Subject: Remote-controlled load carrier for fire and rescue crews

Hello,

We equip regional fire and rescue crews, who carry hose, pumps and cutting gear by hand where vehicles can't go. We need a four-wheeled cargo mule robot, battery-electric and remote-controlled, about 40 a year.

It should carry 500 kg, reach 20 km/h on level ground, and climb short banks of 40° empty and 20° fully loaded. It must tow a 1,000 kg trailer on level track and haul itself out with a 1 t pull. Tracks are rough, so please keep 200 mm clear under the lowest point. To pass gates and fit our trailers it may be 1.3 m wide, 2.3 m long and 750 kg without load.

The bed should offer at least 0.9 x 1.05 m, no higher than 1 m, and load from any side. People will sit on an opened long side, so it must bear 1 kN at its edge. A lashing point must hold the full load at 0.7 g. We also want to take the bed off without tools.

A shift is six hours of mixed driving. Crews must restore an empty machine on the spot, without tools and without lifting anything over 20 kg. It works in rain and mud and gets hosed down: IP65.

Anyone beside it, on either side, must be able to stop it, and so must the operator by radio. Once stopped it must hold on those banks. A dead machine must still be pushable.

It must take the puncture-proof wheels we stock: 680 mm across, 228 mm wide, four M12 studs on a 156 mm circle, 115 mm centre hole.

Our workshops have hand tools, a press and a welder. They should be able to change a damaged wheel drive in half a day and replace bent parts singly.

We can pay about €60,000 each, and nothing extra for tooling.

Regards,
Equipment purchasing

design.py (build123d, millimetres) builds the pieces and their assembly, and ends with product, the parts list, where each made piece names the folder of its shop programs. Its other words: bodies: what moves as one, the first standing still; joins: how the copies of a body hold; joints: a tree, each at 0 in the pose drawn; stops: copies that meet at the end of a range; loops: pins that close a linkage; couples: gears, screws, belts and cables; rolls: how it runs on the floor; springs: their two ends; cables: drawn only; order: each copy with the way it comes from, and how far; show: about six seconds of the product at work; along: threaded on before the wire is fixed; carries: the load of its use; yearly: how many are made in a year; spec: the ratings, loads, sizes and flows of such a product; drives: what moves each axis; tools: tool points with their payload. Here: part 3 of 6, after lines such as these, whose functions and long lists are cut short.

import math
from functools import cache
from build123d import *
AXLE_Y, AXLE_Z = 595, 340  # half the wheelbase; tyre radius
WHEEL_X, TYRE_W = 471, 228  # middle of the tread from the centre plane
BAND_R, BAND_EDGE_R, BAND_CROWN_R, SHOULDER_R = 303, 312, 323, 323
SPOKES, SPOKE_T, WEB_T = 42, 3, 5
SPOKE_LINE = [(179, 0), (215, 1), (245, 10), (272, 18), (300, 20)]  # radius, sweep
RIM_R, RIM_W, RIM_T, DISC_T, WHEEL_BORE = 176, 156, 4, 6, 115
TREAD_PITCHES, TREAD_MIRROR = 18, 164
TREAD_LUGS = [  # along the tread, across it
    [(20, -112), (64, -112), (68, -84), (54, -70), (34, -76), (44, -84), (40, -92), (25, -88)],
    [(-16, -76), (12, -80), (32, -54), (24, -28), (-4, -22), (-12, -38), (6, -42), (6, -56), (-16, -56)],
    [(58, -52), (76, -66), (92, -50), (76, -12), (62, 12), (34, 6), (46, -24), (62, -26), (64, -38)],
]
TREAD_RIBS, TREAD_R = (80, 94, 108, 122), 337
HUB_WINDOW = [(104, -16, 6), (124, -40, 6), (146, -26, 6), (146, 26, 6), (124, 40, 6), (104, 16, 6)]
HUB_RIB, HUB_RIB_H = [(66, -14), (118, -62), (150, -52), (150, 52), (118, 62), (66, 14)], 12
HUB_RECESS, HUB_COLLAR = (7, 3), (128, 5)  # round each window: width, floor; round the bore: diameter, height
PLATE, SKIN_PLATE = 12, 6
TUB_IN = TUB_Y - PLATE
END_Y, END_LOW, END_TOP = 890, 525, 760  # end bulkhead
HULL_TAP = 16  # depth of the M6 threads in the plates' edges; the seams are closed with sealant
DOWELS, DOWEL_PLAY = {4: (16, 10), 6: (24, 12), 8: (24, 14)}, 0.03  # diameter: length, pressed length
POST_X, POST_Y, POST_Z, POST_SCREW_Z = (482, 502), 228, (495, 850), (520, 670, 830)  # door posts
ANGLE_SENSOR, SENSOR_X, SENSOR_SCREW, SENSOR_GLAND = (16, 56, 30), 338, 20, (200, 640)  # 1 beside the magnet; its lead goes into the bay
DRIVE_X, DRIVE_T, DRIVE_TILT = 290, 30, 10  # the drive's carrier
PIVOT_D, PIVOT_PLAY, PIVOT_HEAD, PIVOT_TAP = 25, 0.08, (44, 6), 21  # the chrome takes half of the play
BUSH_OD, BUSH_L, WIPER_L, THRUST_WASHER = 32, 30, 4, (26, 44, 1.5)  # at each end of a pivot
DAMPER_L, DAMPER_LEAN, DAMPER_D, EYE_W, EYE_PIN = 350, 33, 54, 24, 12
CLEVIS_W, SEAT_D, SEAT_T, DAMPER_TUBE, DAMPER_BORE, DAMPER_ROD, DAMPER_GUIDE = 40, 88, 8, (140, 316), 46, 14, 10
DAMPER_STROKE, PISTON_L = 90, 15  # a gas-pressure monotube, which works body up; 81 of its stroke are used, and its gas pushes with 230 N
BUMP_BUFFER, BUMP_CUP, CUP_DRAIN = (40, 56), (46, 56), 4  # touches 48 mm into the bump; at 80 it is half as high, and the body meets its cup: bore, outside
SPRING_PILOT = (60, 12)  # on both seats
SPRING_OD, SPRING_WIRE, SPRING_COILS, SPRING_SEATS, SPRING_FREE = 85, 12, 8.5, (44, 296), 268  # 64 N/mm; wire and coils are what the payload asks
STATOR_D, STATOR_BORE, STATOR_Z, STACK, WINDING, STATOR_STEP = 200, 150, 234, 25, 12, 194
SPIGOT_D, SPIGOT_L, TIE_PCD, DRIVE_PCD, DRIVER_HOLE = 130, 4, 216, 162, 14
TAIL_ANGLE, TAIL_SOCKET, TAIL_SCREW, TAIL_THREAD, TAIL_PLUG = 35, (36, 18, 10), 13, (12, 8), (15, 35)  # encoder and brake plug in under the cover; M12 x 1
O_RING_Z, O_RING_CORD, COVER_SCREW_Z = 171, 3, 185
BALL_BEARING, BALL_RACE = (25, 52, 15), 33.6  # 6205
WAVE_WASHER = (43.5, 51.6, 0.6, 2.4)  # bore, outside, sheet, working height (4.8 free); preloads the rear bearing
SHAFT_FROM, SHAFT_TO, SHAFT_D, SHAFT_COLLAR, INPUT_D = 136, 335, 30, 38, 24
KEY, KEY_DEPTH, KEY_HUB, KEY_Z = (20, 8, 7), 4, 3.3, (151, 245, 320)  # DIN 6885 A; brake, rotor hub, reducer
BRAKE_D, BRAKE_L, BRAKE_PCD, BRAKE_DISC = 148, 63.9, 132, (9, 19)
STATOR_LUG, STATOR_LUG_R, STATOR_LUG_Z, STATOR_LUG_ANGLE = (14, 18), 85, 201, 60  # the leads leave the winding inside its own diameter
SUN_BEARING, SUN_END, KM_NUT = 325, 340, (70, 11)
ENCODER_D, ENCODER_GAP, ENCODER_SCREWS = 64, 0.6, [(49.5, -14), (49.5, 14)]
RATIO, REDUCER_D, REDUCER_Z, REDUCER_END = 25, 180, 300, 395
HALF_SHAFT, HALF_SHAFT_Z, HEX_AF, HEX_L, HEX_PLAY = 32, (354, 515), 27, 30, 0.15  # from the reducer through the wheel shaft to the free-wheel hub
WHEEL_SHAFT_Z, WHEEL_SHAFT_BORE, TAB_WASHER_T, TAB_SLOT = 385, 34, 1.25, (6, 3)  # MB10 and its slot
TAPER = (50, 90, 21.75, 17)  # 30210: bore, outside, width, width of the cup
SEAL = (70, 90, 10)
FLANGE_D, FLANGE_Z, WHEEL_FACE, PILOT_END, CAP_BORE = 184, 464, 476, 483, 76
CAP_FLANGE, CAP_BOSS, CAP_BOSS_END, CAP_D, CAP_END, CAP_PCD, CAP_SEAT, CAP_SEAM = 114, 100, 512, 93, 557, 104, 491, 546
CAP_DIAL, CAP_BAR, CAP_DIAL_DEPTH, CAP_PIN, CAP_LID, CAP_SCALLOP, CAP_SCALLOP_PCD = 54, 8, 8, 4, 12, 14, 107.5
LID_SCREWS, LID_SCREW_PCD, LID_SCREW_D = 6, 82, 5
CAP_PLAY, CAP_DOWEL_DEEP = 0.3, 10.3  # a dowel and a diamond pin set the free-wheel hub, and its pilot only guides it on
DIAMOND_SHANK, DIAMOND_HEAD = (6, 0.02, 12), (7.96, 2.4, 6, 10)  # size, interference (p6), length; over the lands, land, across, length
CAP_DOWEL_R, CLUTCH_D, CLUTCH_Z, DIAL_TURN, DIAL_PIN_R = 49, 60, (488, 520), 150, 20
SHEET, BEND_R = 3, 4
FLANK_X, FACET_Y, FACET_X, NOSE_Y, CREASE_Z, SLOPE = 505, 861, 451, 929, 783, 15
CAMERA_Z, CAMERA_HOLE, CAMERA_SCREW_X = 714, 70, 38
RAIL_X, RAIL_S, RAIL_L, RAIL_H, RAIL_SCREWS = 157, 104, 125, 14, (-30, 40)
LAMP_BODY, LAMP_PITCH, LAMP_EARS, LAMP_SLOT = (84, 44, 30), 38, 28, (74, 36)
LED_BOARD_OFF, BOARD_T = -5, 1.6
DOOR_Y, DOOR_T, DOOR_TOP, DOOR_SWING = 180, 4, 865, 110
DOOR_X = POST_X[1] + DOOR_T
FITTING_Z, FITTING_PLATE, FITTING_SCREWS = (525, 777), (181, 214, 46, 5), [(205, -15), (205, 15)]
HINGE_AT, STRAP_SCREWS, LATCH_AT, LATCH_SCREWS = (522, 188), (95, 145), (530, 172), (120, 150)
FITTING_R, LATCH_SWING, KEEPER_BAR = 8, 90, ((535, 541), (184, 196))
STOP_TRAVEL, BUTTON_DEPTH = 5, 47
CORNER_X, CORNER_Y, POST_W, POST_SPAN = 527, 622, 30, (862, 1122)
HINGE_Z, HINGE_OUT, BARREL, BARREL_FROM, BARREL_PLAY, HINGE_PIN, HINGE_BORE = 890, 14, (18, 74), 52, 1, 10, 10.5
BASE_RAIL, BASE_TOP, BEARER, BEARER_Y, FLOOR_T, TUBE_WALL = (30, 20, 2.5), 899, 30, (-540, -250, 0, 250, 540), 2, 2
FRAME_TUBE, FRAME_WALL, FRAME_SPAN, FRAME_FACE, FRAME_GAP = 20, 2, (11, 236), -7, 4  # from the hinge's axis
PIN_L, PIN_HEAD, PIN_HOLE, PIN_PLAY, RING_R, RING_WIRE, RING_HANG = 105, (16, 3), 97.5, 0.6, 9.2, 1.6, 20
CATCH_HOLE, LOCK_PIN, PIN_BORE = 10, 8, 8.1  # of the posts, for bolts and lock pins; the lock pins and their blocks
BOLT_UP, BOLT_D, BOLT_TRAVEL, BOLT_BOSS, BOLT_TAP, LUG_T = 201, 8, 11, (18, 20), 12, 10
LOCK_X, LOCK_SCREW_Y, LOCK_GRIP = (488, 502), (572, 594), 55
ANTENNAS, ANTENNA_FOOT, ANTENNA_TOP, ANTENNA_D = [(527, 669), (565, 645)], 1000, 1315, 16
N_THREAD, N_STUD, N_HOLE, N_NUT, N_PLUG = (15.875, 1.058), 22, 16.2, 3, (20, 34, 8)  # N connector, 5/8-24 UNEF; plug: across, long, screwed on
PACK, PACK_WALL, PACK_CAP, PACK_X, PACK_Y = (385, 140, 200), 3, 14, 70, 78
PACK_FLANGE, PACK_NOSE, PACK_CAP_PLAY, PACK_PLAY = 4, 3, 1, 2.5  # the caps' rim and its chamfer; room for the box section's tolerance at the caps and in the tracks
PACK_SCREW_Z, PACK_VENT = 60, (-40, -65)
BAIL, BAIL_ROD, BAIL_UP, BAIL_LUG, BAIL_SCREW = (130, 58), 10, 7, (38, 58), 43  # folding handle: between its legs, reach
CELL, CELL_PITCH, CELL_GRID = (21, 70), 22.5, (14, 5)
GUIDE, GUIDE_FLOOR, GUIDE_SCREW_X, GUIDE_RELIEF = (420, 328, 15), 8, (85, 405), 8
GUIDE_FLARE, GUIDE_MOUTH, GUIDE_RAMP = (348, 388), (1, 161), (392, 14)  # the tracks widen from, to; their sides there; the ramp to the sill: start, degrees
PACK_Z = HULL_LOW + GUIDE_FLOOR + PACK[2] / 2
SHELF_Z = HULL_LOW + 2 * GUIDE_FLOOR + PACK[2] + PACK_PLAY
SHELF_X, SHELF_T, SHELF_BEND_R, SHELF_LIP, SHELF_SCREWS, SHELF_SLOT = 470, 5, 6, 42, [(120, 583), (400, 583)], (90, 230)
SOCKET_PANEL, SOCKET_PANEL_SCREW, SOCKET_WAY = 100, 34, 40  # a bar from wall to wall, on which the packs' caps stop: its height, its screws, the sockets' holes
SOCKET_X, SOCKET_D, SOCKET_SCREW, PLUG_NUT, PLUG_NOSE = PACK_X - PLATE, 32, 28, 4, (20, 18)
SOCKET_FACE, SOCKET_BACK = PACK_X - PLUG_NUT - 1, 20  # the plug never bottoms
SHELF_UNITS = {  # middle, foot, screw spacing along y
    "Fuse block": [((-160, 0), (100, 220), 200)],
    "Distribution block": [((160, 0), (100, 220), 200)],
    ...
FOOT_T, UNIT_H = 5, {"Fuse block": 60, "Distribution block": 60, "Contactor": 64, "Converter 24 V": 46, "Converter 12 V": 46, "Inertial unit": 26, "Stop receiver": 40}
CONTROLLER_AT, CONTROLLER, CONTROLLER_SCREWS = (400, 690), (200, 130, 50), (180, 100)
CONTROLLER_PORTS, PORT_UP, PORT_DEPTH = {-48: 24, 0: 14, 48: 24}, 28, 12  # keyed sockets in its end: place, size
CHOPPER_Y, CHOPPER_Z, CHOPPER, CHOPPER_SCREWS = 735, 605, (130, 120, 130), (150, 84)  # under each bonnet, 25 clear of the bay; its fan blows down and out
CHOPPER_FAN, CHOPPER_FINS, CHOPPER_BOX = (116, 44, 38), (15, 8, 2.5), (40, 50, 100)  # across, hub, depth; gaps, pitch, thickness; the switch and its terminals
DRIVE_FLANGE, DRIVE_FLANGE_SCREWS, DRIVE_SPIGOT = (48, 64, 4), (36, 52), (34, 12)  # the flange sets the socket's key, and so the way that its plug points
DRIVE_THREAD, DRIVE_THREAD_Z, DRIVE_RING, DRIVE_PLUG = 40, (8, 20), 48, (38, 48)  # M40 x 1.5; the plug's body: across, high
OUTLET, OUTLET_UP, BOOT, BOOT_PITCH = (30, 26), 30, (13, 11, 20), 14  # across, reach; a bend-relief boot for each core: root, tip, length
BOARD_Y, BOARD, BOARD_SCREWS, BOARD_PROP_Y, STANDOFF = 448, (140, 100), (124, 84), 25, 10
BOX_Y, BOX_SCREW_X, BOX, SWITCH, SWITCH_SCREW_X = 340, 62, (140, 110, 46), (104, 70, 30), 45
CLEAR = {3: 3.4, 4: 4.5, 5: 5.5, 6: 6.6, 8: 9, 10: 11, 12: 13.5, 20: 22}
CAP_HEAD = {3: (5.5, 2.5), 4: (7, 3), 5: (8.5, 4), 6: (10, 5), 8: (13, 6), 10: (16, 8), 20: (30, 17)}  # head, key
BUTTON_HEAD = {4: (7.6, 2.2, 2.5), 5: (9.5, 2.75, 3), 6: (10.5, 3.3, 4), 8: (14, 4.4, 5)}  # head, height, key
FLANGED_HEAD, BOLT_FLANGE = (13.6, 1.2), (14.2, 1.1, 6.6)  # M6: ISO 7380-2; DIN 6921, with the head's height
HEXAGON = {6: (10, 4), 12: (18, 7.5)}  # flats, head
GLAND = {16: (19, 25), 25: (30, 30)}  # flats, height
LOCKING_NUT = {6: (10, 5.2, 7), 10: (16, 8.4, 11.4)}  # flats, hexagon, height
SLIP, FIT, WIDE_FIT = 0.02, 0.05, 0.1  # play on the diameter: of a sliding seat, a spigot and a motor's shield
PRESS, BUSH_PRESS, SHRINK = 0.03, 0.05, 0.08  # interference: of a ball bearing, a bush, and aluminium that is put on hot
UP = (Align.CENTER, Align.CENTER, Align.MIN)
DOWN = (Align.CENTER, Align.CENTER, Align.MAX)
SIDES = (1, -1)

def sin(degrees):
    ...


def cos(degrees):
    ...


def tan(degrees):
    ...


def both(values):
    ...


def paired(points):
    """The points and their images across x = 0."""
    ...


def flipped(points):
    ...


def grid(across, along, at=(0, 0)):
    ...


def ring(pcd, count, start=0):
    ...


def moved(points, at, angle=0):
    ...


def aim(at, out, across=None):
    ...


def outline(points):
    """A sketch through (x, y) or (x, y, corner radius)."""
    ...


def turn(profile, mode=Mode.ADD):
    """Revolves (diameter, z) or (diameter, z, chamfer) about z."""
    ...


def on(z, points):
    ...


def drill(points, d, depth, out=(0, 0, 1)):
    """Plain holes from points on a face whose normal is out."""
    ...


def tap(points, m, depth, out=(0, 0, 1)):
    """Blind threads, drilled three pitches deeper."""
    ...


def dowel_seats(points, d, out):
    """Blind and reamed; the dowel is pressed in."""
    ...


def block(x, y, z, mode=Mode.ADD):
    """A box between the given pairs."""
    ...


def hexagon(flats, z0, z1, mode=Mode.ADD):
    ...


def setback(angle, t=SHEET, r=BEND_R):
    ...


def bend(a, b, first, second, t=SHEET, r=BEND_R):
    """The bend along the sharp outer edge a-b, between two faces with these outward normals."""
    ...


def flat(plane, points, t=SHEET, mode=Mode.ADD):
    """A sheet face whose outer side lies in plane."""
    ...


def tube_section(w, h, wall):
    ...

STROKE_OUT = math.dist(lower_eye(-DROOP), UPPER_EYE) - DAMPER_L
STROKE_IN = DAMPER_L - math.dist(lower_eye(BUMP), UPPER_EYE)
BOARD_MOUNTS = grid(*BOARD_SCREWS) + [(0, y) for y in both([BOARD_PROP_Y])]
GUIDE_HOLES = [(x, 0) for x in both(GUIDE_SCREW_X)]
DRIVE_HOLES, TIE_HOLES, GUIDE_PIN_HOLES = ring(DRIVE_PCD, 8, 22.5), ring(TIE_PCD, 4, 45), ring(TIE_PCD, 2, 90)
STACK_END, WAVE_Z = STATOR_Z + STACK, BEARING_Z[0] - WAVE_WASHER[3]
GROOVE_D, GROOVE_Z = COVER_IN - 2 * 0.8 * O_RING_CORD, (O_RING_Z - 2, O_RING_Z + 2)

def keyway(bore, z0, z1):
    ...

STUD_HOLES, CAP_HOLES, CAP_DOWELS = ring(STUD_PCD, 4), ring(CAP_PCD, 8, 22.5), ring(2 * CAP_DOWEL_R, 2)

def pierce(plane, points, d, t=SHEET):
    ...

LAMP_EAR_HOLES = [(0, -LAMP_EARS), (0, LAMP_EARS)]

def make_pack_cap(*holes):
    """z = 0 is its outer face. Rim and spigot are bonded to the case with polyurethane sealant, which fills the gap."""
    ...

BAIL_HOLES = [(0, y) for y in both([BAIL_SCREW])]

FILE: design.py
@cache
def make_handle_cap():
    return make_pack_cap((BAIL_HOLES, CLEAR[5]), ([PACK_VENT], 16))


def track(side, start=0, end=GUIDE[0]):
    """One pack's way in a guide, flared toward the door."""
    near, far = PACK_Y - (PACK[1] + PACK_PLAY) / 2, PACK_Y + (PACK[1] + PACK_PLAY) / 2
    (flare, mouth), (inner, outer) = GUIDE_FLARE, GUIDE_MOUTH
    return [(x, side * y) for x, y in [(start, near), (flare, near), (mouth, inner), (end, inner), (end, outer), (mouth, outer), (flare, far), (start, far)]]


def unit_screws(name):
    return [(x, y + dy) for (x, y), _, span in SHELF_UNITS[name] for dy in both([span / 2])]


SHELF_HOLES = [p for name in SHELF_UNITS for p in unit_screws(name)]


@cache
def make_pack_guide():
    with BuildPart() as part:
        block((0, GUIDE[0]), both([GUIDE[1] / 2]), (0, GUIDE[2]))
        for s in SIDES:
            flat(Plane.XY.offset(GUIDE[2]), track(s), GUIDE[2] - GUIDE_FLOOR, Mode.SUBTRACT)
        block((GUIDE_FLARE[1], GUIDE[0]), both([GUIDE[1] / 2]), (GUIDE_FLOOR, GUIDE[2]), Mode.SUBTRACT)
        start, angle = GUIDE_RAMP
        with BuildSketch(Plane.XZ):
            add(outline([(start, GUIDE_FLOOR), (GUIDE[0], GUIDE_FLOOR - (GUIDE[0] - start) * tan(angle)), (GUIDE[0], GUIDE_FLOOR)]))
        extrude(amount=GUIDE[1] / 2, both=True, mode=Mode.SUBTRACT)
        drill([(x - PACK_X, 0, GUIDE[2]) for x in GUIDE_SCREW_X], 6, GUIDE[2])
        tips = {(abs(x) - PACK_X, -y if x > 0 else y) for x, y in SHELF_HOLES}  # room under the shelf's screws
        drill(on(GUIDE_FLOOR, sorted(tips)), GUIDE_RELIEF, GUIDE_FLOOR)
    return part.part


@cache
def make_shelf():
    floor, fold = Plane((0, 0, SHELF_Z), x_dir=(-1, 0, 0), z_dir=(0, 0, -1)), setback(90, SHELF_T, SHELF_BEND_R)
    with BuildPart() as part:
        block(both([SHELF_X]), both([TUB_IN - fold]), (SHELF_Z, SHELF_Z + SHELF_T))
        for s in SIDES:
            lip = Plane((0, s * TUB_IN, 0), x_dir=(-s, 0, 0), z_dir=(0, s, 0))
            bend((-SHELF_X, s * TUB_IN, SHELF_Z), (SHELF_X, s * TUB_IN, SHELF_Z), floor.z_dir, lip.z_dir, SHELF_T, SHELF_BEND_R)
            flat(lip, [(-SHELF_X, SHELF_Z + fold), (SHELF_X, SHELF_Z + fold), (SHELF_X, SHELF_Z + SHELF_LIP, 5), (-SHELF_X, SHELF_Z + SHELF_LIP, 5)], SHELF_T)
            pierce(lip, paired(SHELF_SCREWS), CLEAR[6], SHELF_T)
        with BuildSketch(floor):
            RectangleRounded(*SHELF_SLOT, 20)
        extrude(amount=-SHELF_T, mode=Mode.SUBTRACT)
        drill(on(SHELF_Z + SHELF_T, GUIDE_HOLES), CLEAR[6], SHELF_T)
        drill(on(SHELF_Z + SHELF_T, SHELF_HOLES), 5, SHELF_T)
    return part.part


SOCKET_HOLES = [(y + dy, PACK_Z) for y in both([PACK_Y]) for dy in both([SOCKET_SCREW])]


@cache
def make_socket_panel():
    with BuildPart() as part:
        block(both([TUB_IN]), [PACK_Z + dz for dz in both([SOCKET_PANEL / 2])], (0, PLATE))
        drill(on(PLATE, paired([(PACK_Y, PACK_Z)])), SOCKET_WAY, PLATE)
        drill(on(PLATE, SOCKET_HOLES), 5, PLATE)
        for s in SIDES:
            tap([(s * TUB_IN, PACK_Z + dz, PLATE / 2) for dz in both([SOCKET_PANEL_SCREW])], 6, HULL_TAP, (s, 0, 0))
            dowel_seats([(s * TUB_IN, PACK_Z, PLATE / 2)], 6, (s, 0, 0))
    return part.part


@cache
def make_control_board():
    with BuildPart() as part:
        with BuildSketch():
            RectangleRounded(*BOARD, 3)
        extrude(amount=BOARD_T)
        drill(on(BOARD_T, BOARD_MOUNTS), 4.3, BOARD_T)
    return part.part


# ================================================================ bought: screws and small standard parts
@cache
def make_cap_screw(m, length):
    head, key = CAP_HEAD[m]
    with BuildPart() as part:
        turn([(0, -length), (m, -length, 0.5), (m, 0), (head, 0), (head, m, 0.5), (0, m)])
        hexagon(key, 0.45 * m, m, Mode.SUBTRACT)
    return part.part


@cache
def make_button_screw(m, length):
    head, high, key = BUTTON_HEAD[m]
    with BuildPart() as part:
        with BuildSketch(Plane.XZ):
            with BuildLine():
                Polyline((0.35 * m, high), (0, high), (0, -length), (m / 2 - 0.5, -length), (m / 2, 0.5 - length), (m / 2, 0), (head / 2, 0), (head / 2, 0.15 * high))
                RadiusArc((head / 2, 0.15 * high), (0.35 * m, high), -0.6 * head)
            make_face()
        revolve(axis=Axis.Z)
        hexagon(key, 0.35 * high, high, Mode.SUBTRACT)
    return part.part

@cache
def make_flanged_screw(m, length):
    with BuildPart() as part:  # ISO 7380-2
        add(make_button_screw(m, length))
        turn([(m, 0), (FLANGED_HEAD[0], 0), (*FLANGED_HEAD, 0.4), (m, FLANGED_HEAD[1])])
    return part.part


@cache
def make_hexagon_screw(m, length):
    flats, high = HEXAGON[m]
    with BuildPart() as part:
        hexagon(flats, 0, high)
        turn([(0, 0), (1.16 * flats, 0), (1.16 * flats, high, 0.08 * flats), (0, high)], Mode.INTERSECT)
        turn([(0, -length), (m, -length, 0.5), (m, 0), (0, 0)])
    return part.part


@cache
def make_flange_bolt(m, length):
    flange, rim, high = BOLT_FLANGE
    with BuildPart() as part:
        hexagon(HEXAGON[m][0], 0, high)
        turn([(0, 0), (flange, 0), (flange, high, 3), (0, high)], Mode.INTERSECT)
        turn([(0, -length), (m, -length, 0.5), (m, 0), (flange, 0), (flange, rim), (HEXAGON[m][0] - 1, 2 * rim), (0, 2 * rim)])
    return part.part


@cache
def make_countersunk_screw(m, length):
    with BuildPart() as part:
        turn([(0, -length), (m, -length, 0.5), (m, -0.62 * m), (2.24 * m, 0), (0, 0)])
        hexagon(0.6 * m, -0.44 * m, 0, Mode.SUBTRACT)
    return part.part


@cache
def make_shoulder_screw(length):
    with BuildPart() as part:
        turn([(0, -16), (10, -16, 0.8), (10, 0), (EYE_PIN - 0.03, 0), (EYE_PIN - 0.03, length), (18, length), (18, length + 8, 0.8), (0, length + 8)])
        hexagon(6, length + 3, length + 8, Mode.SUBTRACT)
    return part.part


@cache
def make_ring(bore, outside, high, edge=0.3):
    with BuildPart() as part:
        turn([(bore, 0, edge), (outside, 0, edge), (outside, high, edge), (bore, high, edge)])
    return part.part


@cache
def make_dowel(d, length):
    with BuildPart() as part:
        turn([(0, 0), (d, 0, 0.1 * d), (d, length, 0.1 * d), (0, length)])
    return part.part


@cache
def make_diamond_pin():
    """Its shoulder seats at z = 0. Its lands lie on y and carry the torque; along x it is relieved."""
    (size, tight, shank), (d, land, wide, head) = DIAMOND_SHANK, DIAMOND_HEAD
    half = [(land / 2, -d / 2), (wide / 2, 0), (land / 2, d / 2)]
    with BuildPart() as part:
        turn([(0, -shank), (size + tight, -shank, 0.6), (size + tight, 0), (d, 0), (d, head, 0.8), (0, head)])
        with BuildSketch():
            Circle(d)
            add(outline(half + flipped(half)), mode=Mode.SUBTRACT)
        extrude(amount=head, mode=Mode.SUBTRACT)
    return part.part


@cache
def make_grease_nipple():
    with BuildPart() as part:  # DIN 71412 A M6
        turn([(0, -5.5), (6, -5.5, 0.5), (6, 0), (6.5, 0), (6.5, 3), (4.5, 4.5), (4.5, 6), (6.5, 7.5), (6.5, 8.3), (3.5, 10.5), (0, 10.5)])
        hexagon(7, 0, 3)
    return part.part


@cache
def make_locking_nut(m):
    flats, neck, high = LOCKING_NUT[m]
    with BuildPart() as part:
        hexagon(flats, 0, neck)
        turn([(0, neck), (flats - 1, neck), (flats - 1, high, 0.1 * m), (0, high)])
        drill([(0, 0, high)], m, high)
    return part.part


@cache
def make_wave_washer():
    bore, outside, thick, high = WAVE_WASHER
    rims = [Edge.make_spline([(d / 2 * cos(a), d / 2 * sin(a), (high - thick) / 2 * (1 + cos(3 * a))) for a in range(0, 360, 10)], periodic=True) for d in (bore, outside)]
    with BuildPart() as part:
        extrude(Face.make_surface_from_curves(*rims), thick, dir=(0, 0, 1))
    return part.part


@cache
def make_wheel_nut():
    with BuildPart() as part:
        hexagon(18, 0, 12)
        turn([(0, 0), (26, 0), (26, 1.8), (18, 4), (0, 4)])
        drill([(0, 0, 12)], 12, 12)
    return part.part


@cache
def make_standoff():
    with BuildPart() as part:
        hexagon(7, 0, STANDOFF)
        Cylinder(2, SKIN_PLATE, align=DOWN)
        drill([(0, 0, STANDOFF)], 4, 8)
    return part.part


@cache
def make_key():
    with BuildPart() as part:
        with BuildSketch():
            SlotOverall(*KEY[:2])
        extrude(amount=KEY[2])
    return part.part


@cache
def make_gland(m, lead):
    """As it is tightened on its cable."""
    flats, high = GLAND[m]
    with BuildPart() as part:
        turn([(0, -8), (m, -8, 0.5), (m, 0), (flats - 2, 0), (flats - 2, high, 2), (0, high)])
        hexagon(flats, 0, 5)
        hexagon(flats, 9, high - 6)
        drill([(0, 0, high)], lead + 0.2, high + 8)
    return part.part


DRIVE_THREAD_L = DRIVE_THREAD_Z[1] - DRIVE_THREAD_Z[0]


@cache
def make_drive_socket():
    """z = 0 is its gasket's face; the keyway lies on +x."""
    (spigot, deep), top, mouth = DRIVE_SPIGOT, DRIVE_THREAD_Z[1], DRIVE_THREAD / 2 - 4
    with BuildPart() as part:
        with BuildSketch():
            RectangleRounded(*DRIVE_FLANGE[:2], 6)
        extrude(amount=DRIVE_FLANGE[2])
        turn([(0, -deep), (spigot - 0.2, -deep, 0.5), (spigot - 0.2, 0), (DRIVE_THREAD, 0), (DRIVE_THREAD, top, 0.5), (0, top)])
        drill([(0, 0, top)], 2 * mouth, 8)
        block((0, mouth + 2), both([1.5]), (top - 8, top), Mode.SUBTRACT)
        drill(on(DRIVE_FLANGE[2], grid(*DRIVE_FLANGE_SCREWS)), CLEAR[4], DRIVE_FLANGE[2])
    return part.part


def boot_tip(i, j):
    """Where a core leaves an elbow plug, in the plug's own frame."""
    return OUTLET[1] + BOOT[2], i * BOOT_PITCH / 2, OUTLET_UP + j * BOOT_PITCH / 2


@cache
def make_drive_plug():
    """Its coupling ring turns and its keyed body does not; drawn as one."""
    (across, high), (wide, reach), ring_top = DRIVE_PLUG, OUTLET, DRIVE_THREAD_L + 2
    with BuildPart() as part:
        turn([(DRIVE_THREAD, 0), (DRIVE_RING, 0, 1), (DRIVE_RING, ring_top, 1), (across, ring_top), (across, high, 3), (0, high), (0, DRIVE_THREAD_L), (DRIVE_THREAD, DRIVE_THREAD_L)])
        with BuildSketch(Plane.YZ):
            with Locations((0, OUTLET_UP)):
                RectangleRounded(wide, wide, 6)
        extrude(amount=reach)
        with Locations(*[aim(boot_tip(i, j), (1, 0, 0)) for i in SIDES for j in SIDES]):
            Cone(BOOT[0] / 2, BOOT[1] / 2, BOOT[2], align=DOWN)
    return part.part


@cache
def make_tail_socket():
    """The encoder's and the brake's leads click into its ends."""
    (long, _, high), (d, screwed) = TAIL_SOCKET, TAIL_THREAD
    with BuildPart() as part:
        Box(*TAIL_SOCKET, align=UP)
        turn([(0, high), (d, high), (d, high + screwed + 2, 0.5), (0, high + screwed + 2)])
        for s in SIDES:
            block((s * long / 2, s * (long / 2 - 2)), both([5]), (2, high - 2), Mode.SUBTRACT)
        drill(on(high, paired([(TAIL_SCREW, 0)])), CLEAR[3], high)
    return part.part


@cache
def make_tail_plug():
    (across, long), (d, screwed) = TAIL_PLUG, TAIL_THREAD
    with BuildPart() as part:
        turn([(d, 0), (across, 0, 0.5), (across, long / 2, 1), (11, long / 2), (8, long), (0, long), (0, screwed), (d, screwed)])
    return part.part


@cache
def make_blanking_plug(m):
    with BuildPart() as part:
        turn([(0, -8), (m, -8, 0.5), (m, 0), (0, 0)])
        hexagon(GLAND[m][0], 0, 5)
    return part.part


@cache
def make_vent():
    with BuildPart() as part:
        turn([(0, -8), (16, -8, 0.5), (16, 0), (18, 0), (18, 10, 2), (0, 10)])
        hexagon(19, 0, 4)
        drill([(0, 0, -8)], 8, 12, (0, 0, -1))
    return part.part


@cache
def make_grommet(d):
    bore, lip = 0.8 * d - (d < 20) * 3, d + 3
    with BuildPart() as part:
        turn([(bore, -2), (lip, -2, 1), (lip, 0), (d, 0), (d, PLATE), (lip, PLATE), (lip, PLATE + 2, 1), (bore, PLATE + 2)])
    return part.part


@cache
def make_tow_ring():
    with BuildPart() as part:  # DIN 580 M20
        turn([(0, -30), (20, -30, 1.5), (20, 0), (40, 0), (40, 6), (9, 14), (0, 14)])
        with Locations(Location((0, 0, 35), (90, 0, 0))):
            Torus(28, 8)
    return part.part


# ================================================================ bought: wheel, drive and damper
def round_about(shape, count):
    return [solid.rotate(Axis.Z, 360 * k / count, transform=True) for k in range(count) for solid in shape.solids()]


def crowned(edge_r, crown_r):
    """A section from the band's bore out to an arc across the tread."""
    left, right = WHEEL_X - TYRE_W / 2, WHEEL_X + TYRE_W / 2
    with BuildSketch(Plane.XZ) as section:
        with BuildLine():
            Polyline((edge_r, left), (BAND_R, left), (BAND_R, right), (edge_r, right))
            ThreePointArc((edge_r, right), (crown_r, WHEEL_X), (edge_r, left))
        make_face()
    return section.sketch


@cache
def make_tread():
    blocks = [(lug, AXLE_Z) for lug in TREAD_LUGS] + [([(u - 3, -112), (u + 3, -112), (u + 3, -96), (u - 3, -96)], BAND_EDGE_R + 7) for u in TREAD_RIBS]
    blocks += [([(TREAD_MIRROR - u, -v) for u, v in lug], top) for lug, top in blocks]
    with BuildPart() as pitch:
        for lug, top in blocks:
            middle = sum(u for u, _ in lug) / len(lug)
            face = Plane(Rot(0, 0, math.degrees(middle / TREAD_R)) * Plane.YZ.offset(BAND_R + 2).location)
            extrude((face * outline([(u - middle, WHEEL_X - v) for u, v in lug])).faces(), top - BAND_R - 1, dir=face.z_dir)
        revolve(crowned(SHOULDER_R, AXLE_Z), Axis.Z, mode=Mode.INTERSECT)
    with BuildPart() as part:
        revolve(crowned(BAND_EDGE_R, BAND_CROWN_R), Axis.Z)
        add(round_about(pitch.part, TREAD_PITCHES))
    return part.part


@cache
def make_spoke_web():
    root, tip = SPOKE_LINE[0][0], BAND_R - WEB_T
    inner, outer = ([WHEEL_X - w / 2, WHEEL_X + w / 2] for w in (RIM_W, TYRE_W))
    with BuildPart() as spoke:
        with BuildSketch(Plane.XY.offset(outer[0])):
            with BuildLine():
                sides = [Spline([(r - 1, v + s * SPOKE_T / 2) for r, v in SPOKE_LINE]) for s in SIDES]
                for end in (0, 1):
                    Line(sides[0] @ end, sides[1] @ end)
            make_face()
        extrude(amount=TYRE_W)
        turn([(2 * RIM_R, inner[0] + 2), (2 * BAND_R, outer[0] + 1), (2 * BAND_R, outer[1] - 1), (2 * RIM_R, inner[1] - 2)], Mode.INTERSECT)
    with BuildPart() as part:
        turn([(2 * RIM_R, inner[0]), (2 * root, inner[0]), (2 * root, inner[1]), (2 * RIM_R, inner[1])])
        turn([(2 * tip, outer[0]), (2 * BAND_R, outer[0]), (2 * BAND_R, outer[1]), (2 * tip, outer[1])])
        add(round_about(spoke.part, SPOKES))
    return part.part


@cache
def make_wheel_hub():
    back, front, face, d = WHEEL_X - RIM_W / 2, WHEEL_X + RIM_W / 2, WHEEL_FACE + DISC_T, 2 * (RIM_R - RIM_T)
    with BuildPart() as rib:
        extrude((Plane.XY.offset(face) * outline(HUB_RIB)).faces(), HUB_RIB_H, taper=30)
        extrude((Plane.XY.offset(face + HUB_RECESS[1]) * offset(outline(HUB_WINDOW), HUB_RECESS[0], mode=Mode.PRIVATE)).faces(), HUB_RIB_H, mode=Mode.SUBTRACT)
    with BuildPart() as part:
        turn([(2 * RIM_R, back), (2 * RIM_R, front), (d, front, 2), (d, front - 28), (d - 20, front - 38), (d - 20, face), (HUB_COLLAR[0], face),
              (HUB_COLLAR[0], face + HUB_COLLAR[1], 1), (WHEEL_BORE, face + HUB_COLLAR[1]), (WHEEL_BORE, WHEEL_FACE), (d, WHEEL_FACE), (d, back)])
        with PolarLocations(0, 4, 45):
            add(rib.part)
        with BuildSketch(Plane.XY.offset(WHEEL_FACE)):
            with PolarLocations(0, 4, 45):
                add(outline(HUB_WINDOW))
        extrude(amount=DISC_T + HUB_RIB_H, mode=Mode.SUBTRACT)
        drill(on(face, STUD_HOLES), CLEAR[12], DISC_T)
    return part.part


@cache
def make_stator():
    low, high, d = STATOR_Z - WINDING, STACK_END + WINDING, STATOR_D - 0.06
    with BuildPart() as part:
        turn([(STATOR_BORE + 4, low, 3), (STATOR_D - 10, low, 3), (STATOR_D - 10, STATOR_Z), (d, STATOR_Z), (d, STACK_END), (STATOR_D - 10, STACK_END),
              (STATOR_D - 10, high, 3), (STATOR_BORE + 4, high, 3), (STATOR_BORE + 4, STACK_END), (STATOR_BORE, STACK_END), (STATOR_BORE, STATOR_Z), (STATOR_BORE + 4, STATOR_Z)])
        with Locations(*[Rot(0, 0, a) * Pos(STATOR_LUG_R, 0, STATOR_LUG_Z) for a in both([STATOR_LUG_ANGLE])]):
            Box(*STATOR_LUG, low + 4 - STATOR_LUG_Z, align=UP)
    return part.part


@cache
def make_brake_body():
    low, high = BRAKE_DISC
    with BuildPart() as part:
        turn([(43, 0), (BRAKE_D, 0), (BRAKE_D, low - 0.1), (43, low - 0.1)])
        turn([(43, high + 0.1), (BRAKE_D - 1, high + 0.1), (BRAKE_D - 1, high + 8), (BRAKE_D, high + 8), (BRAKE_D, BRAKE_L, 1.5), (43, BRAKE_L)])
        with Locations(*ring(BRAKE_PCD, 3)):
            Cylinder(5.5, high + 1, align=UP)
        drill(on(BRAKE_L, ring(BRAKE_PCD, 3)), 6.4, BRAKE_L)
    return part.part


@cache
def make_brake_disc():
    (low, high), bore = BRAKE_DISC, BALL_BEARING[0]
    with BuildPart() as part:
        turn([(bore + 0.04, low), (119, low), (119, high), (42, high), (42, low + 25), (bore + 0.04, low + 25)])
        keyway(bore, low, low + 25)
    return part.part


@cache
def make_encoder_reader():
    with BuildPart() as part:
        block((ENCODER_D / 2 + 0.5, ENCODER_D / 2 + 25.5), both([17.5]), (0, 10))
        drill(on(10, ENCODER_SCREWS), CLEAR[3], 10)
    return part.part


@cache
def make_o_ring():
    with BuildPart() as part:
        Torus((GROOVE_D + O_RING_CORD) / 2, O_RING_CORD / 2)
    return part.part


@cache
def make_reducer_case():
    face, recess = DRIVE_X + DRIVE_T, REDUCER_END - 10
    with BuildPart() as part:
        turn([(41, REDUCER_Z), (SPIGOT_D - FIT, REDUCER_Z, 1), (SPIGOT_D - FIT, face), (REDUCER_D, face, 1), (REDUCER_D, REDUCER_END, 1), (SPIGOT_D, REDUCER_END, 0.5),
              (SPIGOT_D, recess), (121, recess), (121, SUN_END), (47, SUN_END), (47, SUN_BEARING - 0.2), (41, SUN_BEARING - 0.2)])
        drill(on(REDUCER_END, DRIVE_HOLES), CLEAR[8], REDUCER_END - face)
    return part.part


@cache
def make_reducer_sun():
    with BuildPart() as part:
        turn([(INPUT_D, REDUCER_Z, 0.5), (40, REDUCER_Z), (40, SUN_BEARING), (46, SUN_BEARING), (46, SUN_END), (0, SUN_END), (0, SHAFT_TO + 1), (INPUT_D, SHAFT_TO + 1)])
        keyway(INPUT_D, REDUCER_Z, SHAFT_TO + 1)
    return part.part


@cache
def make_reducer_carrier():
    face = HALF_SHAFT_Z[0] + HEX_L - 0.5
    with BuildPart() as part:
        turn([(0, SUN_END + 0.5), (120, SUN_END + 0.5), (120, face), (0, face)])
        hexagon(HEX_AF + HEX_PLAY, HALF_SHAFT_Z[0] - 0.5, face, Mode.SUBTRACT)
    return part.part


@cache
def make_hub_cap():
    """The body of the free-wheel hub."""
    floor = CAP_END - CAP_LID
    with BuildPart() as part:
        turn([(CAP_BORE, PILOT_END, 0.5), (CAP_FLANGE, PILOT_END, 0.5), (CAP_FLANGE, CAP_SEAT, 0.5), (CAP_BOSS, CAP_SEAT), (CAP_BOSS, CAP_BOSS_END, 2), (CAP_D, CAP_BOSS_END),
              (CAP_D, CAP_SEAM - 0.6), (CAP_D - 1.2, CAP_SEAM), (CAP_D, CAP_SEAM + 0.6), (CAP_D, CAP_END, 6), (CAP_DIAL + 0.2, CAP_END), (CAP_DIAL + 0.2, floor + 3.1),
              (CAP_DIAL + 4.2, floor + 3.1), (CAP_DIAL + 4.2, floor), (0, floor), (0, CLUTCH_Z[1]), (CLUTCH_D + 0.1, CLUTCH_Z[1]), (CLUTCH_D + 0.1, CLUTCH_Z[0]), (CAP_BORE, CLUTCH_Z[0])])
        drill(on(CAP_BOSS_END, ring(CAP_SCALLOP_PCD, 8, 22.5)), CAP_SCALLOP, CAP_BOSS_END - CAP_SEAT)
        drill(on(CAP_SEAT, CAP_HOLES), CLEAR[6], CAP_SEAT - PILOT_END)
        drill(on(PILOT_END, CAP_DOWELS), 8 + DOWEL_PLAY, CAP_DOWEL_DEEP, (0, 0, -1))
        with BuildSketch(Plane.XY.offset(floor)):  # the dial's way from locked to free
            SlotArc(Edge.make_circle(DIAL_PIN_R, start_angle=0, end_angle=DIAL_TURN), CAP_PIN + 0.04)
        extrude(amount=-4, mode=Mode.SUBTRACT)
        drill(on(CAP_END, ring(LID_SCREW_PCD, LID_SCREWS)), LID_SCREW_D, 5)  # the lid's sunk screws
    return part.part


@cache
def make_hub_clutch():
    with BuildPart() as part:
        turn([(0, CLUTCH_Z[0]), (CLUTCH_D, CLUTCH_Z[0]), (CLUTCH_D, CLUTCH_Z[1]), (0, CLUTCH_Z[1])])
        hexagon(HEX_AF + HEX_PLAY, CLUTCH_Z[0], HALF_SHAFT_Z[1] + 0.5, Mode.SUBTRACT)
    return part.part


@cache
def make_hub_dial():
    back = CAP_END - CAP_LID + 0.1
    with BuildPart() as part:
        turn([(0, back), (CAP_DIAL + 4, back), (CAP_DIAL + 4, back + 2.9), (CAP_DIAL, back + 2.9), (CAP_DIAL, CAP_END), (0, CAP_END)])
        with Locations((DIAL_PIN_R, 0, back)):
            Cylinder(CAP_PIN / 2, 3, align=DOWN)
        with BuildSketch(Plane.XY.offset(CAP_END)) as dial:
            Circle(CAP_DIAL / 2 - 2)
            Rectangle(2 * CAP_DIAL, CAP_BAR, mode=Mode.SUBTRACT)
            fillet(dial.vertices(), 3.5)
        extrude(amount=-CAP_DIAL_DEPTH, mode=Mode.SUBTRACT)
    return part.part


@cache
def make_taper_cup():
    with BuildPart() as part:
        turn([(73.5, 0), (TAPER[1], 0, 1), (TAPER[1], TAPER[3]), (83.3, TAPER[3])])
    return part.part


@cache
def make_taper_cone():
    """The inner ring with its rollers and cage."""
    with BuildPart() as part:
        turn([(TAPER[0], 1.75), (59, 1.75), (59, 3), (75.1, 3), (82.6, 16), (68, 18), (68, TAPER[2]), (TAPER[0], TAPER[2], 1)])
    return part.part


@cache
def make_bearing_nut():
    with BuildPart() as part:
        turn([(TAPER[0], 0), (KM_NUT[0], 0), (*KM_NUT, 4), (TAPER[0], KM_NUT[1])])
        with PolarLocations(KM_NUT[0] / 2, 4):
            Box(5, 6, KM_NUT[1], align=UP, mode=Mode.SUBTRACT)
    return part.part


@cache
def make_tab_washer():
    """MB10, with its tongue in the shaft's slot and one tab bent into the nut's; the other tabs are not drawn."""
    r, half = KM_NUT[0] / 2, TAB_SLOT[0] / 2 - 0.1
    with BuildPart() as part:
        turn([(TAPER[0] + 0.1, 0), (61, 0), (61, TAB_WASHER_T), (TAPER[0] + 0.1, TAB_WASHER_T)])
        block((TAPER[0] / 2 - TAB_SLOT[1] + 0.5, r - 1), both([half]), (0, TAB_WASHER_T))
        block((r - 1 - TAB_WASHER_T, r - 1), both([half]), (0, TAB_WASHER_T + 4))
    return part.part


@cache
def make_shaft_seal():
    """The cassette's outer part: two dust lips and the grease lip, which run on its own sleeve; z = 0 faces the mud."""
    d, outside, wide = SEAL[0] + 2, *SEAL[1:]
    with BuildPart() as part:
        turn([(outside - 3, 0), (outside, 0, 0.7), (outside, wide, 0.7), (d + 4, wide), (d, 8), (d + 4, 6), (d, 4), (d + 5, 3), (d + 8, 1), (d + 10, 3), (outside - 3, 3)])
    return part.part


@cache
def make_seal_sleeve():
    d, outside, wide = SEAL[0] - PRESS, *SEAL[1:]
    with BuildPart() as part:
        turn([(d, 0), (outside - 4, 0), (outside - 4, 1), (SEAL[0] + 2, 1), (SEAL[0] + 2, wide), (d, wide)])
    return part.part


@cache
def make_pivot_wiper():
    """Its lip points outward, so fresh grease pushes the dirt out past it."""
    with BuildPart() as part:
        turn([(PIVOT_D + 3, 0), (BUSH_OD + BUSH_PRESS, 0, 0.3), (BUSH_OD + BUSH_PRESS, WIPER_L), (PIVOT_D + 4, WIPER_L), (PIVOT_D + 4, 2), (PIVOT_D + 1, WIPER_L - 0.3),
              (PIVOT_D - PIVOT_PLAY, WIPER_L - 0.8)])
    return part.part


@cache
def make_damper_rod():
    """z runs from the lower eye to the upper one; the eyes lie along x."""
    seat, rim, piston = SPRING_SEATS[0], DAMPER_TUBE[0] - STROKE_IN, DAMPER_TUBE[0] + DAMPER_GUIDE + STROKE_OUT
    (pilot, high), (bore, cup) = SPRING_PILOT, BUMP_CUP
    with BuildPart() as part:
        extrude((Plane.YZ * outline([(-16, -16, 15), (16, -16, 15), (16, seat - SEAT_T), (-16, seat - SEAT_T)])).faces(), CLEVIS_W / 2, both=True)
        block(both([DRIVE_T / 2 + 0.2]), (-20, 20), (-20, 26), Mode.SUBTRACT)
        drill([(CLEVIS_W / 2, 0, 0)], EYE_PIN, CLEVIS_W, (1, 0, 0))
        turn([(0, seat - SEAT_T), (SEAT_D, seat - SEAT_T, 3), (SEAT_D, seat), (pilot, seat), (pilot, seat + high), (cup, seat + high + 2), (cup, rim), (bore, rim), (bore, seat),
              (DAMPER_ROD, seat), (DAMPER_ROD, piston), (DAMPER_BORE - 0.1, piston), (DAMPER_BORE - 0.1, piston + PISTON_L), (0, piston + PISTON_L)])
        drill([(0, y, seat) for y in both([(bore - CUP_DRAIN - 1) / 2])], CUP_DRAIN, SEAT_T)
    return part.part


@cache
def make_bump_buffer():
    d, high = BUMP_BUFFER
    waists = [p for z in (high / 4, high / 2) for p in ((d, z - 3), (d - 6, z), (d, z + 3))]
    with BuildPart() as part:
        turn([(DAMPER_ROD, 0), (d, 0, 1), *waists, (d, 3 * high / 4), (d - 10, high), (DAMPER_ROD, high)])
    return part.part


@cache
def make_damper_body():
    """The floating piston and its gas lie over the oil, and are not drawn."""
    low, high = DAMPER_TUBE
    oil = (low + DAMPER_GUIDE, low + DAMPER_GUIDE + PISTON_L + DAMPER_STROKE)
    with BuildPart() as part:
        turn([(DAMPER_ROD + 0.1, low), (DAMPER_D, low, 1), (DAMPER_D, high, 3), (0, high), (0, oil[1]), (DAMPER_BORE, oil[1]), (DAMPER_BORE, oil[0]), (DAMPER_ROD + 0.1, oil[0])])
        extrude((Plane.YZ * outline([(-17, high), (17, high), (17, DAMPER_L + 17, 16), (-17, DAMPER_L + 17, 16)])).faces(), EYE_W / 2, both=True)
        drill([(EYE_W / 2, 0, DAMPER_L)], EYE_PIN + 0.03, EYE_W, (1, 0, 0))
    return part.part


@cache
def make_spring_collar():
    pilot, high = SPRING_PILOT
    with BuildPart() as part:
        turn([(DAMPER_D, -high), (pilot, -high, 1), (pilot, 0), (SEAT_D, 0), (SEAT_D, SEAT_T, 1), (DAMPER_D, SEAT_T)])
        with PolarLocations(SEAT_D / 2, 6):
            Box(6, 7, SEAT_T, align=UP, mode=Mode.SUBTRACT)
    return part.part


# ================================================================ bought: fittings of the skin and the doors
@cache
def make_lamp_body():
    with BuildPart() as part:
        with BuildSketch():
            SlotOverall(*LAMP_BODY[:2])
        extrude(amount=-LAMP_BODY[2])
        with BuildSketch():
            SlotCenterToCenter(2 * LAMP_EARS, 12, rotation=90)
        extrude(amount=-4)
        drill(on(0, LAMP_EAR_HOLES), CLEAR[4], 4)
    return part.part


@cache
def make_lamp_lenses():
    with BuildPart() as part:
        with Locations(*paired([(LAMP_PITCH / 2, 0)])):
            Cylinder(16, 8, align=UP)
        fillet(part.edges().group_by(Axis.Z)[-1], 4)
        Box(LAMP_PITCH, 8, 1, align=UP)
    return part.part


CAMERA_L = NOSE_Y - SHEET - END_Y - 2


@cache
def make_camera_body():
    with BuildPart() as part:
        turn([(0, 0), (58, 0), (58, CAMERA_L, 1), (40, CAMERA_L), (40, CAMERA_L - 4), (0, CAMERA_L - 4)])
        with BuildSketch():
            SlotCenterToCenter(2 * CAMERA_SCREW_X, 16)
        extrude(amount=FOOT_T)
        drill(on(FOOT_T, paired([(CAMERA_SCREW_X, 0)])), CLEAR[5], FOOT_T)
        with Locations(*on(CAMERA_L, ring(49, 8, 22.5))):  # the heads of the window's screws
            Cone(2.8, 1.8, 1.6, align=UP)
    return part.part


@cache
def make_camera_glass():
    with BuildPart() as part:
        turn([(0, CAMERA_L - 4), (40, CAMERA_L - 4), (40, CAMERA_L - 1), (20, CAMERA_L - 1), (14, CAMERA_L + 1), (0, CAMERA_L + 1)])
    return part.part


@cache
def make_accessory_rail():
    half = [(8, 0), (8, RAIL_H - 6), (10.6, RAIL_H - 3.4), (10.6, RAIL_H - 2.6), (8, RAIL_H)]  # MIL-STD-1913
    with BuildPart() as part:
        extrude((Plane.XZ * outline(half + flipped(half))).faces(), RAIL_L / 2, both=True)
        with Locations((0, 10, RAIL_H)):
            with GridLocations(0, 10, 1, 9):
                Box(22, 5.2, 3, align=DOWN, mode=Mode.SUBTRACT)
        split(bisect_by=Plane((0, -RAIL_L / 2, 5), z_dir=(0, -1, 2)), keep=Keep.BOTTOM)
        drill([(0, y, 0) for y in RAIL_SCREWS], 5, 8.5, (0, 0, -1))
    return part.part


@cache
def make_buffer(size, m, stud_l):
    with BuildPart() as part:
        turn([(0, -stud_l), (m, -stud_l, 0.5), (m, 0), (size[0], 0), (*size, 1), (0, size[1])])
    return part.part


def fitting_plate(side):
    """The plate on the door post; x and y are the robot's, z is from the fitting's middle."""
    near, far, high, thick = FITTING_PLATE
    block((POST_X[1], POST_X[1] + thick), (side * near, side * far), both([high / 2]))
    drill([(POST_X[1] + thick, side * y, z) for y, z in FITTING_SCREWS], CLEAR[6], thick, (1, 0, 0))


def cheeks(points, gap, thick):
    for z in (gap, -gap - thick):
        extrude((Plane.XY.offset(z) * outline(points)).faces(), thick)


@cache
def make_hinge_post():
    (x, y), r, foot = HINGE_AT, FITTING_R, POST_X[1] + FITTING_PLATE[3]
    with BuildPart() as part:
        fitting_plate(1)
        cheeks([(foot, y - r + 1), (x + r, y - r + 1, 6), (x + r, y + r, 6), (foot, y + r)], 7, 9)
        with Locations(HINGE_AT):
            Cylinder(3, 14)
        heel = moved([(r, -18), (r, -6)], HINGE_AT, DOOR_SWING)
        extrude(outline([(foot, y + r + 2), (foot, y + 3 * r), *heel]), 6, both=True)
    return part.part


@cache
def make_hinge_strap():
    (x, y), r = HINGE_AT, FITTING_R
    with BuildPart() as part:
        block((DOOR_X, DOOR_X + 6), (STRAP_SCREWS[0] - 15, y - 22), (-12, 12))
        extrude(outline([(DOOR_X, y - 56), (x + r - 4, y - 56, 2), (x + r, y - 48, 2), (x + r, y - 22), (DOOR_X, y - 22)]), 15, both=True)
        with BuildSketch():
            with Locations((x, y - 15)):
                SlotCenterToCenter(30, 2 * r, rotation=90)
        extrude(amount=6.9, both=True)
        drill([(x, y, 7)], 6.1, 14)
        drill([(DOOR_X, v, 0) for v in STRAP_SCREWS], 5, 8, (-1, 0, 0))
    return part.part


@cache
def make_latch_keeper():
    (x0, x1), (y0, y1), foot = *KEEPER_BAR, POST_X[1] + FITTING_PLATE[3]
    with BuildPart() as part:
        fitting_plate(-1)
        cheeks([(foot, -y0), (x1, -y0), (x1, -y1), (foot, -y1)], 8, 7)
        block((x0, x1), (-y0, -y1), (-8, 8))
    return part.part


@cache
def make_latch_base():
    x, y = LATCH_AT[0], -LATCH_AT[1]
    with BuildPart() as part:
        block((DOOR_X, DOOR_X + 8), (y + 14, 12 - LATCH_SCREWS[0]), (-15, 15))
        cheeks([(DOOR_X + 8, y + 40), (x + 9, y + 26, 4), (x + 14, y - 10, 2), (x - 8, y - 10, 4), (DOOR_X + 8, y + 14)], 7, 6)
        block((x + 9, x + 13), (y - 10, y - 7), (-7, 7))  # the open lever's stop
        with Locations((x, y)):
            Cylinder(2.5, 14)
        drill([(DOOR_X, -v, 0) for v in LATCH_SCREWS], 5, 7, (-1, 0, 0))
    return part.part


@cache
def make_latch_lever():
    x, y, nose = LATCH_AT[0], -LATCH_AT[1], KEEPER_BAR[0][0]
    with BuildPart() as part:
        extrude(outline([(x - 5, y - 20, 2), (nose, y - 20, 2), (nose, y - 4), (x + 7, y), (x + 7, y + 50), (x + 16, y + 78), (x + 16, y + 102, 2), (x + 8, y + 102, 2),
                         (x + 6, y + 80), (x - 7, y + 50), (x - 7, y), (x - 5, y - 4)]), 6.9, both=True)
        drill([(x, y, 7)], 5.1, 14)
    return part.part


@cache
def make_stop_body():
    with BuildPart() as part:
        turn([(0, -13), (22, -13, 0.5), (22, 0), (29.5, 0), (29.5, 11, 1), (16.1, 11), (16.1, 6), (19.1, 6), (19.1, 3 - STOP_TRAVEL), (0, 3 - STOP_TRAVEL)])
    return part.part


@cache
def make_stop_head():
    with BuildPart() as part:
        turn([(0, 3), (19, 3), (19, 6), (16, 6), (16, 17), (29, 17), (29, 26), (40, 28), (40, 37, 2), (20, 39), (0, 39)])
    return part.part


@cache
def make_start_body():
    with BuildPart() as part:
        turn([(0, -13), (22, -13, 0.5), (22, 0), (0, 0)])
        with BuildSketch():
            RectangleRounded(30, 52, 8)
        extrude(amount=11)
    return part.part


@cache
def make_start_key():
    with BuildPart() as part:
        with BuildSketch():
            RectangleRounded(25, 22, 5)
        extrude(amount=4)
    return part.part


@cache
def make_contact_block():
    with BuildPart() as part:
        Box(30, 38, BUTTON_DEPTH - SHELF_T, align=DOWN)
        drill([(0, 0, 0)], 22, 12)
    return part.part


# ================================================================ bought: basket fittings
@cache
def make_hinge_pin():
    with BuildPart() as part:
        turn([(0, -PIN_L), (HINGE_PIN, -PIN_L, 1), (HINGE_PIN, 0), (PIN_HEAD[0], 0), (*PIN_HEAD, 1), (0, PIN_HEAD[1])])
        drill([(0, HINGE_PIN / 2, -PIN_HOLE)], 3.2, HINGE_PIN, (0, 1, 0))
    return part.part


@cache
def make_split_ring():
    with BuildPart() as part:
        Torus(RING_R, RING_WIRE / 2)
    return part.part


BOLT_REACH = FRAME_TUBE + BOLT_BOSS[1] + BOLT_TRAVEL - 1


@cache
def make_bolt_sleeve():
    """z = 0 seats on the boss; the bolt shoots toward -z."""
    with BuildPart() as part:
        turn([(0, -BOLT_TAP), (12, -BOLT_TAP, 0.5), (12, 0), (13, 0), (13, 24, 1), (0, 24)])
        hexagon(14, 0, 6)
        turn([(0, -BOLT_TAP), (BOLT_D + 0.1, -BOLT_TAP), (BOLT_D + 0.1, 2), (10.6, 2), (10.6, 5 + BOLT_TRAVEL), (BOLT_D + 0.1, 5 + BOLT_TRAVEL),
              (BOLT_D + 0.1, 24), (0, 24)], Mode.SUBTRACT)
    return part.part

@cache
def make_spring_bolt():
    with BuildPart() as part:
        turn([(0, -BOLT_REACH), (BOLT_D, -BOLT_REACH, 1.5), (BOLT_D, 2), (10.5, 2), (10.5, 5), (BOLT_D, 5), (BOLT_D, 34, 1), (0, 34)])
        with Locations(aim((0, 0, 29.5), (0, -1, 0))):
            Cylinder(2.5, 28, align=UP)
    return part.part


@cache
def make_lock_pin():
    with BuildPart() as part:
        turn([(0, -LOCK_GRIP - 8), (LOCK_PIN, -LOCK_GRIP - 8, 1), (LOCK_PIN, -LOCK_GRIP - 3), (LOCK_PIN + 0.9, -LOCK_GRIP - 1), (LOCK_PIN + 0.9, -LOCK_GRIP - 0.2),
              (LOCK_PIN, -LOCK_GRIP - 0.2), (LOCK_PIN, 0), (12, 0), (12, 2.5), (9, 4), (14, 9), (14, 13, 1), (7, 13), (7, 16), (0, 16)])
    return part.part


@cache
def make_post_plug():
    inside = POST_W - 2 * TUBE_WALL
    with BuildPart() as part:
        with BuildSketch():
            RectangleRounded(POST_W, POST_W, 1.5 * TUBE_WALL)
        extrude(amount=4)
        fillet(part.edges().group_by(Axis.Z)[-1], 1.6)
        extrude(tube_section(inside, inside, 1.6), -13)
    return part.part


@cache
def make_antenna():
    high = ANTENNA_TOP - ANTENNA_FOOT
    with BuildPart() as part:
        turn([(0, -N_STUD), (N_THREAD[0], -N_STUD, 0.5), (N_THREAD[0], 0), (22, 0), (22, 30, 2), (ANTENNA_D, 34), (ANTENNA_D, high, 2), (0, high)])
    return part.part


@cache
def make_antenna_nut():
    with BuildPart() as part:
        hexagon(19, 0, N_NUT)
        drill([(0, 0, N_NUT)], N_THREAD[0], N_NUT)
    return part.part


@cache
def make_antenna_plug():
    across, long, screwed = N_PLUG
    with BuildPart() as part:
        turn([(N_THREAD[0], 0), (across, 0, 0.5), (across, long / 2, 1), (12, long / 2), (10, long), (0, long), (0, screwed), (N_THREAD[0], screwed)])
    return part.part


# ================================================================ bought: batteries, electrics and winch
CELLS_X, CELLS_L, CELLS_H = PACK[0] / 2 + 8, CELL_GRID[0] * CELL_PITCH + 6, 2 * CELL[1] + 24
BMS = (280, 100, 14)


@cache
def make_cell_block():
    """Two tiers of cells between three holders."""
    with BuildPart() as part:
        with GridLocations(CELL_PITCH, CELL_PITCH, *CELL_GRID):
            Cylinder(CELL[0] / 2, CELLS_H, align=UP)
        with Locations(*[(0, 0, k * (CELL[1] + 8)) for k in range(3)]):
            Box(CELLS_L, PACK[1] - 2 * PACK_WALL - 4, 8, align=UP)
    return part.part


@cache
def make_management_board():
    with BuildPart() as part:
        Box(*BMS[:2], 4, align=UP)
        with Locations((-BMS[0] / 4, 0, 0)):
            Box(BMS[0] / 2, BMS[1] - 20, BMS[2], align=UP)
    return part.part


@cache
def make_pack_plug():
    d, long = PLUG_NOSE
    with BuildPart() as part:
        turn([(0, -PACK_CAP), (25, -PACK_CAP, 0.5), (25, 0), (d, 0), (d, PLUG_NUT + long, 2), (0, PLUG_NUT + long)])
        hexagon(30, 0, PLUG_NUT)
    return part.part


@cache
def make_pack_socket():
    """z = 0 lies on the back of its panel, and the mouth points to -z."""
    face, back, (d, long) = SOCKET_X - SOCKET_FACE, SOCKET_X - SOCKET_BACK, PLUG_NOSE
    with BuildPart() as part:
        with BuildSketch():
            SlotCenterToCenter(2 * SOCKET_SCREW, 16)
            Circle(SOCKET_WAY / 2 + 3)
        extrude(amount=FOOT_T)
        turn([(0, face), (SOCKET_D, face), (SOCKET_D, back, 1), (0, back)])
        turn([(0, face), (d + 7, face), (d + 0.1, face + 5), (d + 0.1, face + long + 1), (0, face + long + 1)], Mode.SUBTRACT)
        drill(on(FOOT_T, paired([(SOCKET_SCREW, 0)])), CLEAR[5], FOOT_T)
    return part.part


@cache
def make_handle_base():
    r, leg = BAIL_ROD / 2, BAIL[0] / 2
    with BuildPart() as part:
        block((-BAIL_UP - 2, BAIL_UP), both([leg + r]), (0, 1.5))
        for s in SIDES:
            block(both([BAIL_UP]), (s * BAIL_LUG[0], s * BAIL_LUG[1]), (0, 2 * BAIL_UP))
            drill([(0, s * BAIL_LUG[1], BAIL_UP)], BAIL_ROD + 0.2, 10, (0, s, 0))
            with BuildSketch(Plane.XZ.offset(-s * leg)):  # the bail's two stops
                add(outline([(-BAIL_UP - 2, 0), (20, 0), (20, BAIL_UP - r), (14, BAIL_UP - r), (14, 1.5), (-r - 0.5, 1.5), (-r - 0.5, 16), (-r, 17), (-r, 20), (-BAIL_UP - 2, 20)]))
            extrude(amount=r, both=True)
        drill(on(0, BAIL_HOLES), 5, 13, (0, 0, -1))
    return part.part


@cache
def make_pack_handle():
    """The bail, folded flat."""
    half, reach, end = BAIL[0] / 2, BAIL[1], BAIL_LUG[1] - 9.8
    with BuildPart() as part:
        with BuildLine(Plane.XY.offset(BAIL_UP)) as bow:
            FilletPolyline((0, -end), (0, -half), (reach, -half), (reach, half), (0, half), (0, end), radius=6.5)
        with BuildSketch(Plane((0, -end, BAIL_UP), z_dir=(0, 1, 0))):
            Circle(BAIL_ROD / 2)
        sweep(path=bow.wire())
    return part.part


def make_unit(size, body, screws, m, fins=0):
    """A sealed case on a foot with screw ears."""
    with BuildPart() as part:
        with BuildSketch():
            RectangleRounded(*size[:2], 4)
        extrude(amount=FOOT_T)
        with BuildSketch():
            RectangleRounded(*body, 3)
        extrude(amount=size[2])
        if fins:
            with Locations((0, 0, size[2])):
                with GridLocations(0, body[1] / (fins + 1), 1, fins):
                    Box(body[0] - 20, 4, 6, align=DOWN, mode=Mode.SUBTRACT)
        drill(on(FOOT_T, screws), CLEAR[m], FOOT_T)
    return part.part


def unit_body(name):
    _, foot, span = SHELF_UNITS[name][0]
    return foot[0], span - 16


@cache
def make_shelf_unit(name):
    _, foot, span = SHELF_UNITS[name][0]
    return make_unit((*foot, UNIT_H[name]), unit_body(name), [(0, y) for y in both([span / 2])], 5, 7 * name.startswith("Converter"))


@cache
def make_angle_sensor():
    """z = 0 lies on the tub's bulkhead; the magnet turns past its side."""
    return make_unit(ANGLE_SENSOR, (ANGLE_SENSOR[0], 24), [(0, y) for y in both([SENSOR_SCREW])], 5)


CONTROLLER_BODY = (CONTROLLER_SCREWS[0] - 20, CONTROLLER[1])


@cache
def make_motor_controller():
    with BuildPart() as part:
        add(make_unit(CONTROLLER, CONTROLLER_BODY, grid(*CONTROLLER_SCREWS), 5, 9))
        for y, d in CONTROLLER_PORTS.items():
            drill([(-CONTROLLER_BODY[0] / 2, y, PORT_UP)], d, PORT_DEPTH, (-1, 0, 0))
            block((-CONTROLLER_BODY[0] / 2, PORT_DEPTH - CONTROLLER_BODY[0] / 2), (y - 1.5, y + 1.5), (PORT_UP, PORT_UP - d / 2 - 2), Mode.SUBTRACT)  # the plug's key
    return part.part


@cache
def make_brake_chopper():
    """A finned resistor in a duct; y points up, to the fan's guard. The blades are not drawn."""
    (wide, high, deep), (fan, hub, fan_l), (gaps, pitch, fin), middle = CHOPPER, CHOPPER_FAN, CHOPPER_FINS, (CHOPPER[2] + FOOT_T) / 2
    top = Plane((0, high / 2, middle), x_dir=(1, 0, 0), z_dir=(0, 1, 0))
    with BuildPart() as part:
        add(make_unit((CHOPPER_SCREWS[0] + 20, high, deep), (wide, high), grid(*CHOPPER_SCREWS), 5))
        block((-wide / 2 - CHOPPER_BOX[0], -wide / 2), both([CHOPPER_BOX[1] / 2]), (0, CHOPPER_BOX[2]))
        with BuildSketch(top.offset(-fan_l)):
            with GridLocations(pitch, 0, gaps, 1):
                Rectangle(pitch - fin, fan)
        extrude(amount=fan_l - high, mode=Mode.SUBTRACT)
        with BuildSketch(top.offset(-2)):
            Circle(fan / 2)
            Circle(hub / 2, mode=Mode.SUBTRACT)
        extrude(amount=2 - fan_l, mode=Mode.SUBTRACT)
        with BuildSketch(top):  # the guard
            for d in range(fan, hub, -18):
                Circle(d / 2)
                Circle(d / 2 - 7, mode=Mode.SUBTRACT)
            with PolarLocations(0, 2, 45, 180):
                Rectangle(fan, 2, mode=Mode.SUBTRACT)
        extrude(amount=-2, mode=Mode.SUBTRACT)
    return part.part


BOX_BODY = (2 * BOX_SCREW_X - 14, BOX[1])


@cache
def make_radio():
    return make_unit(BOX, BOX_BODY, paired([(BOX_SCREW_X, 0)]), 4, 7)
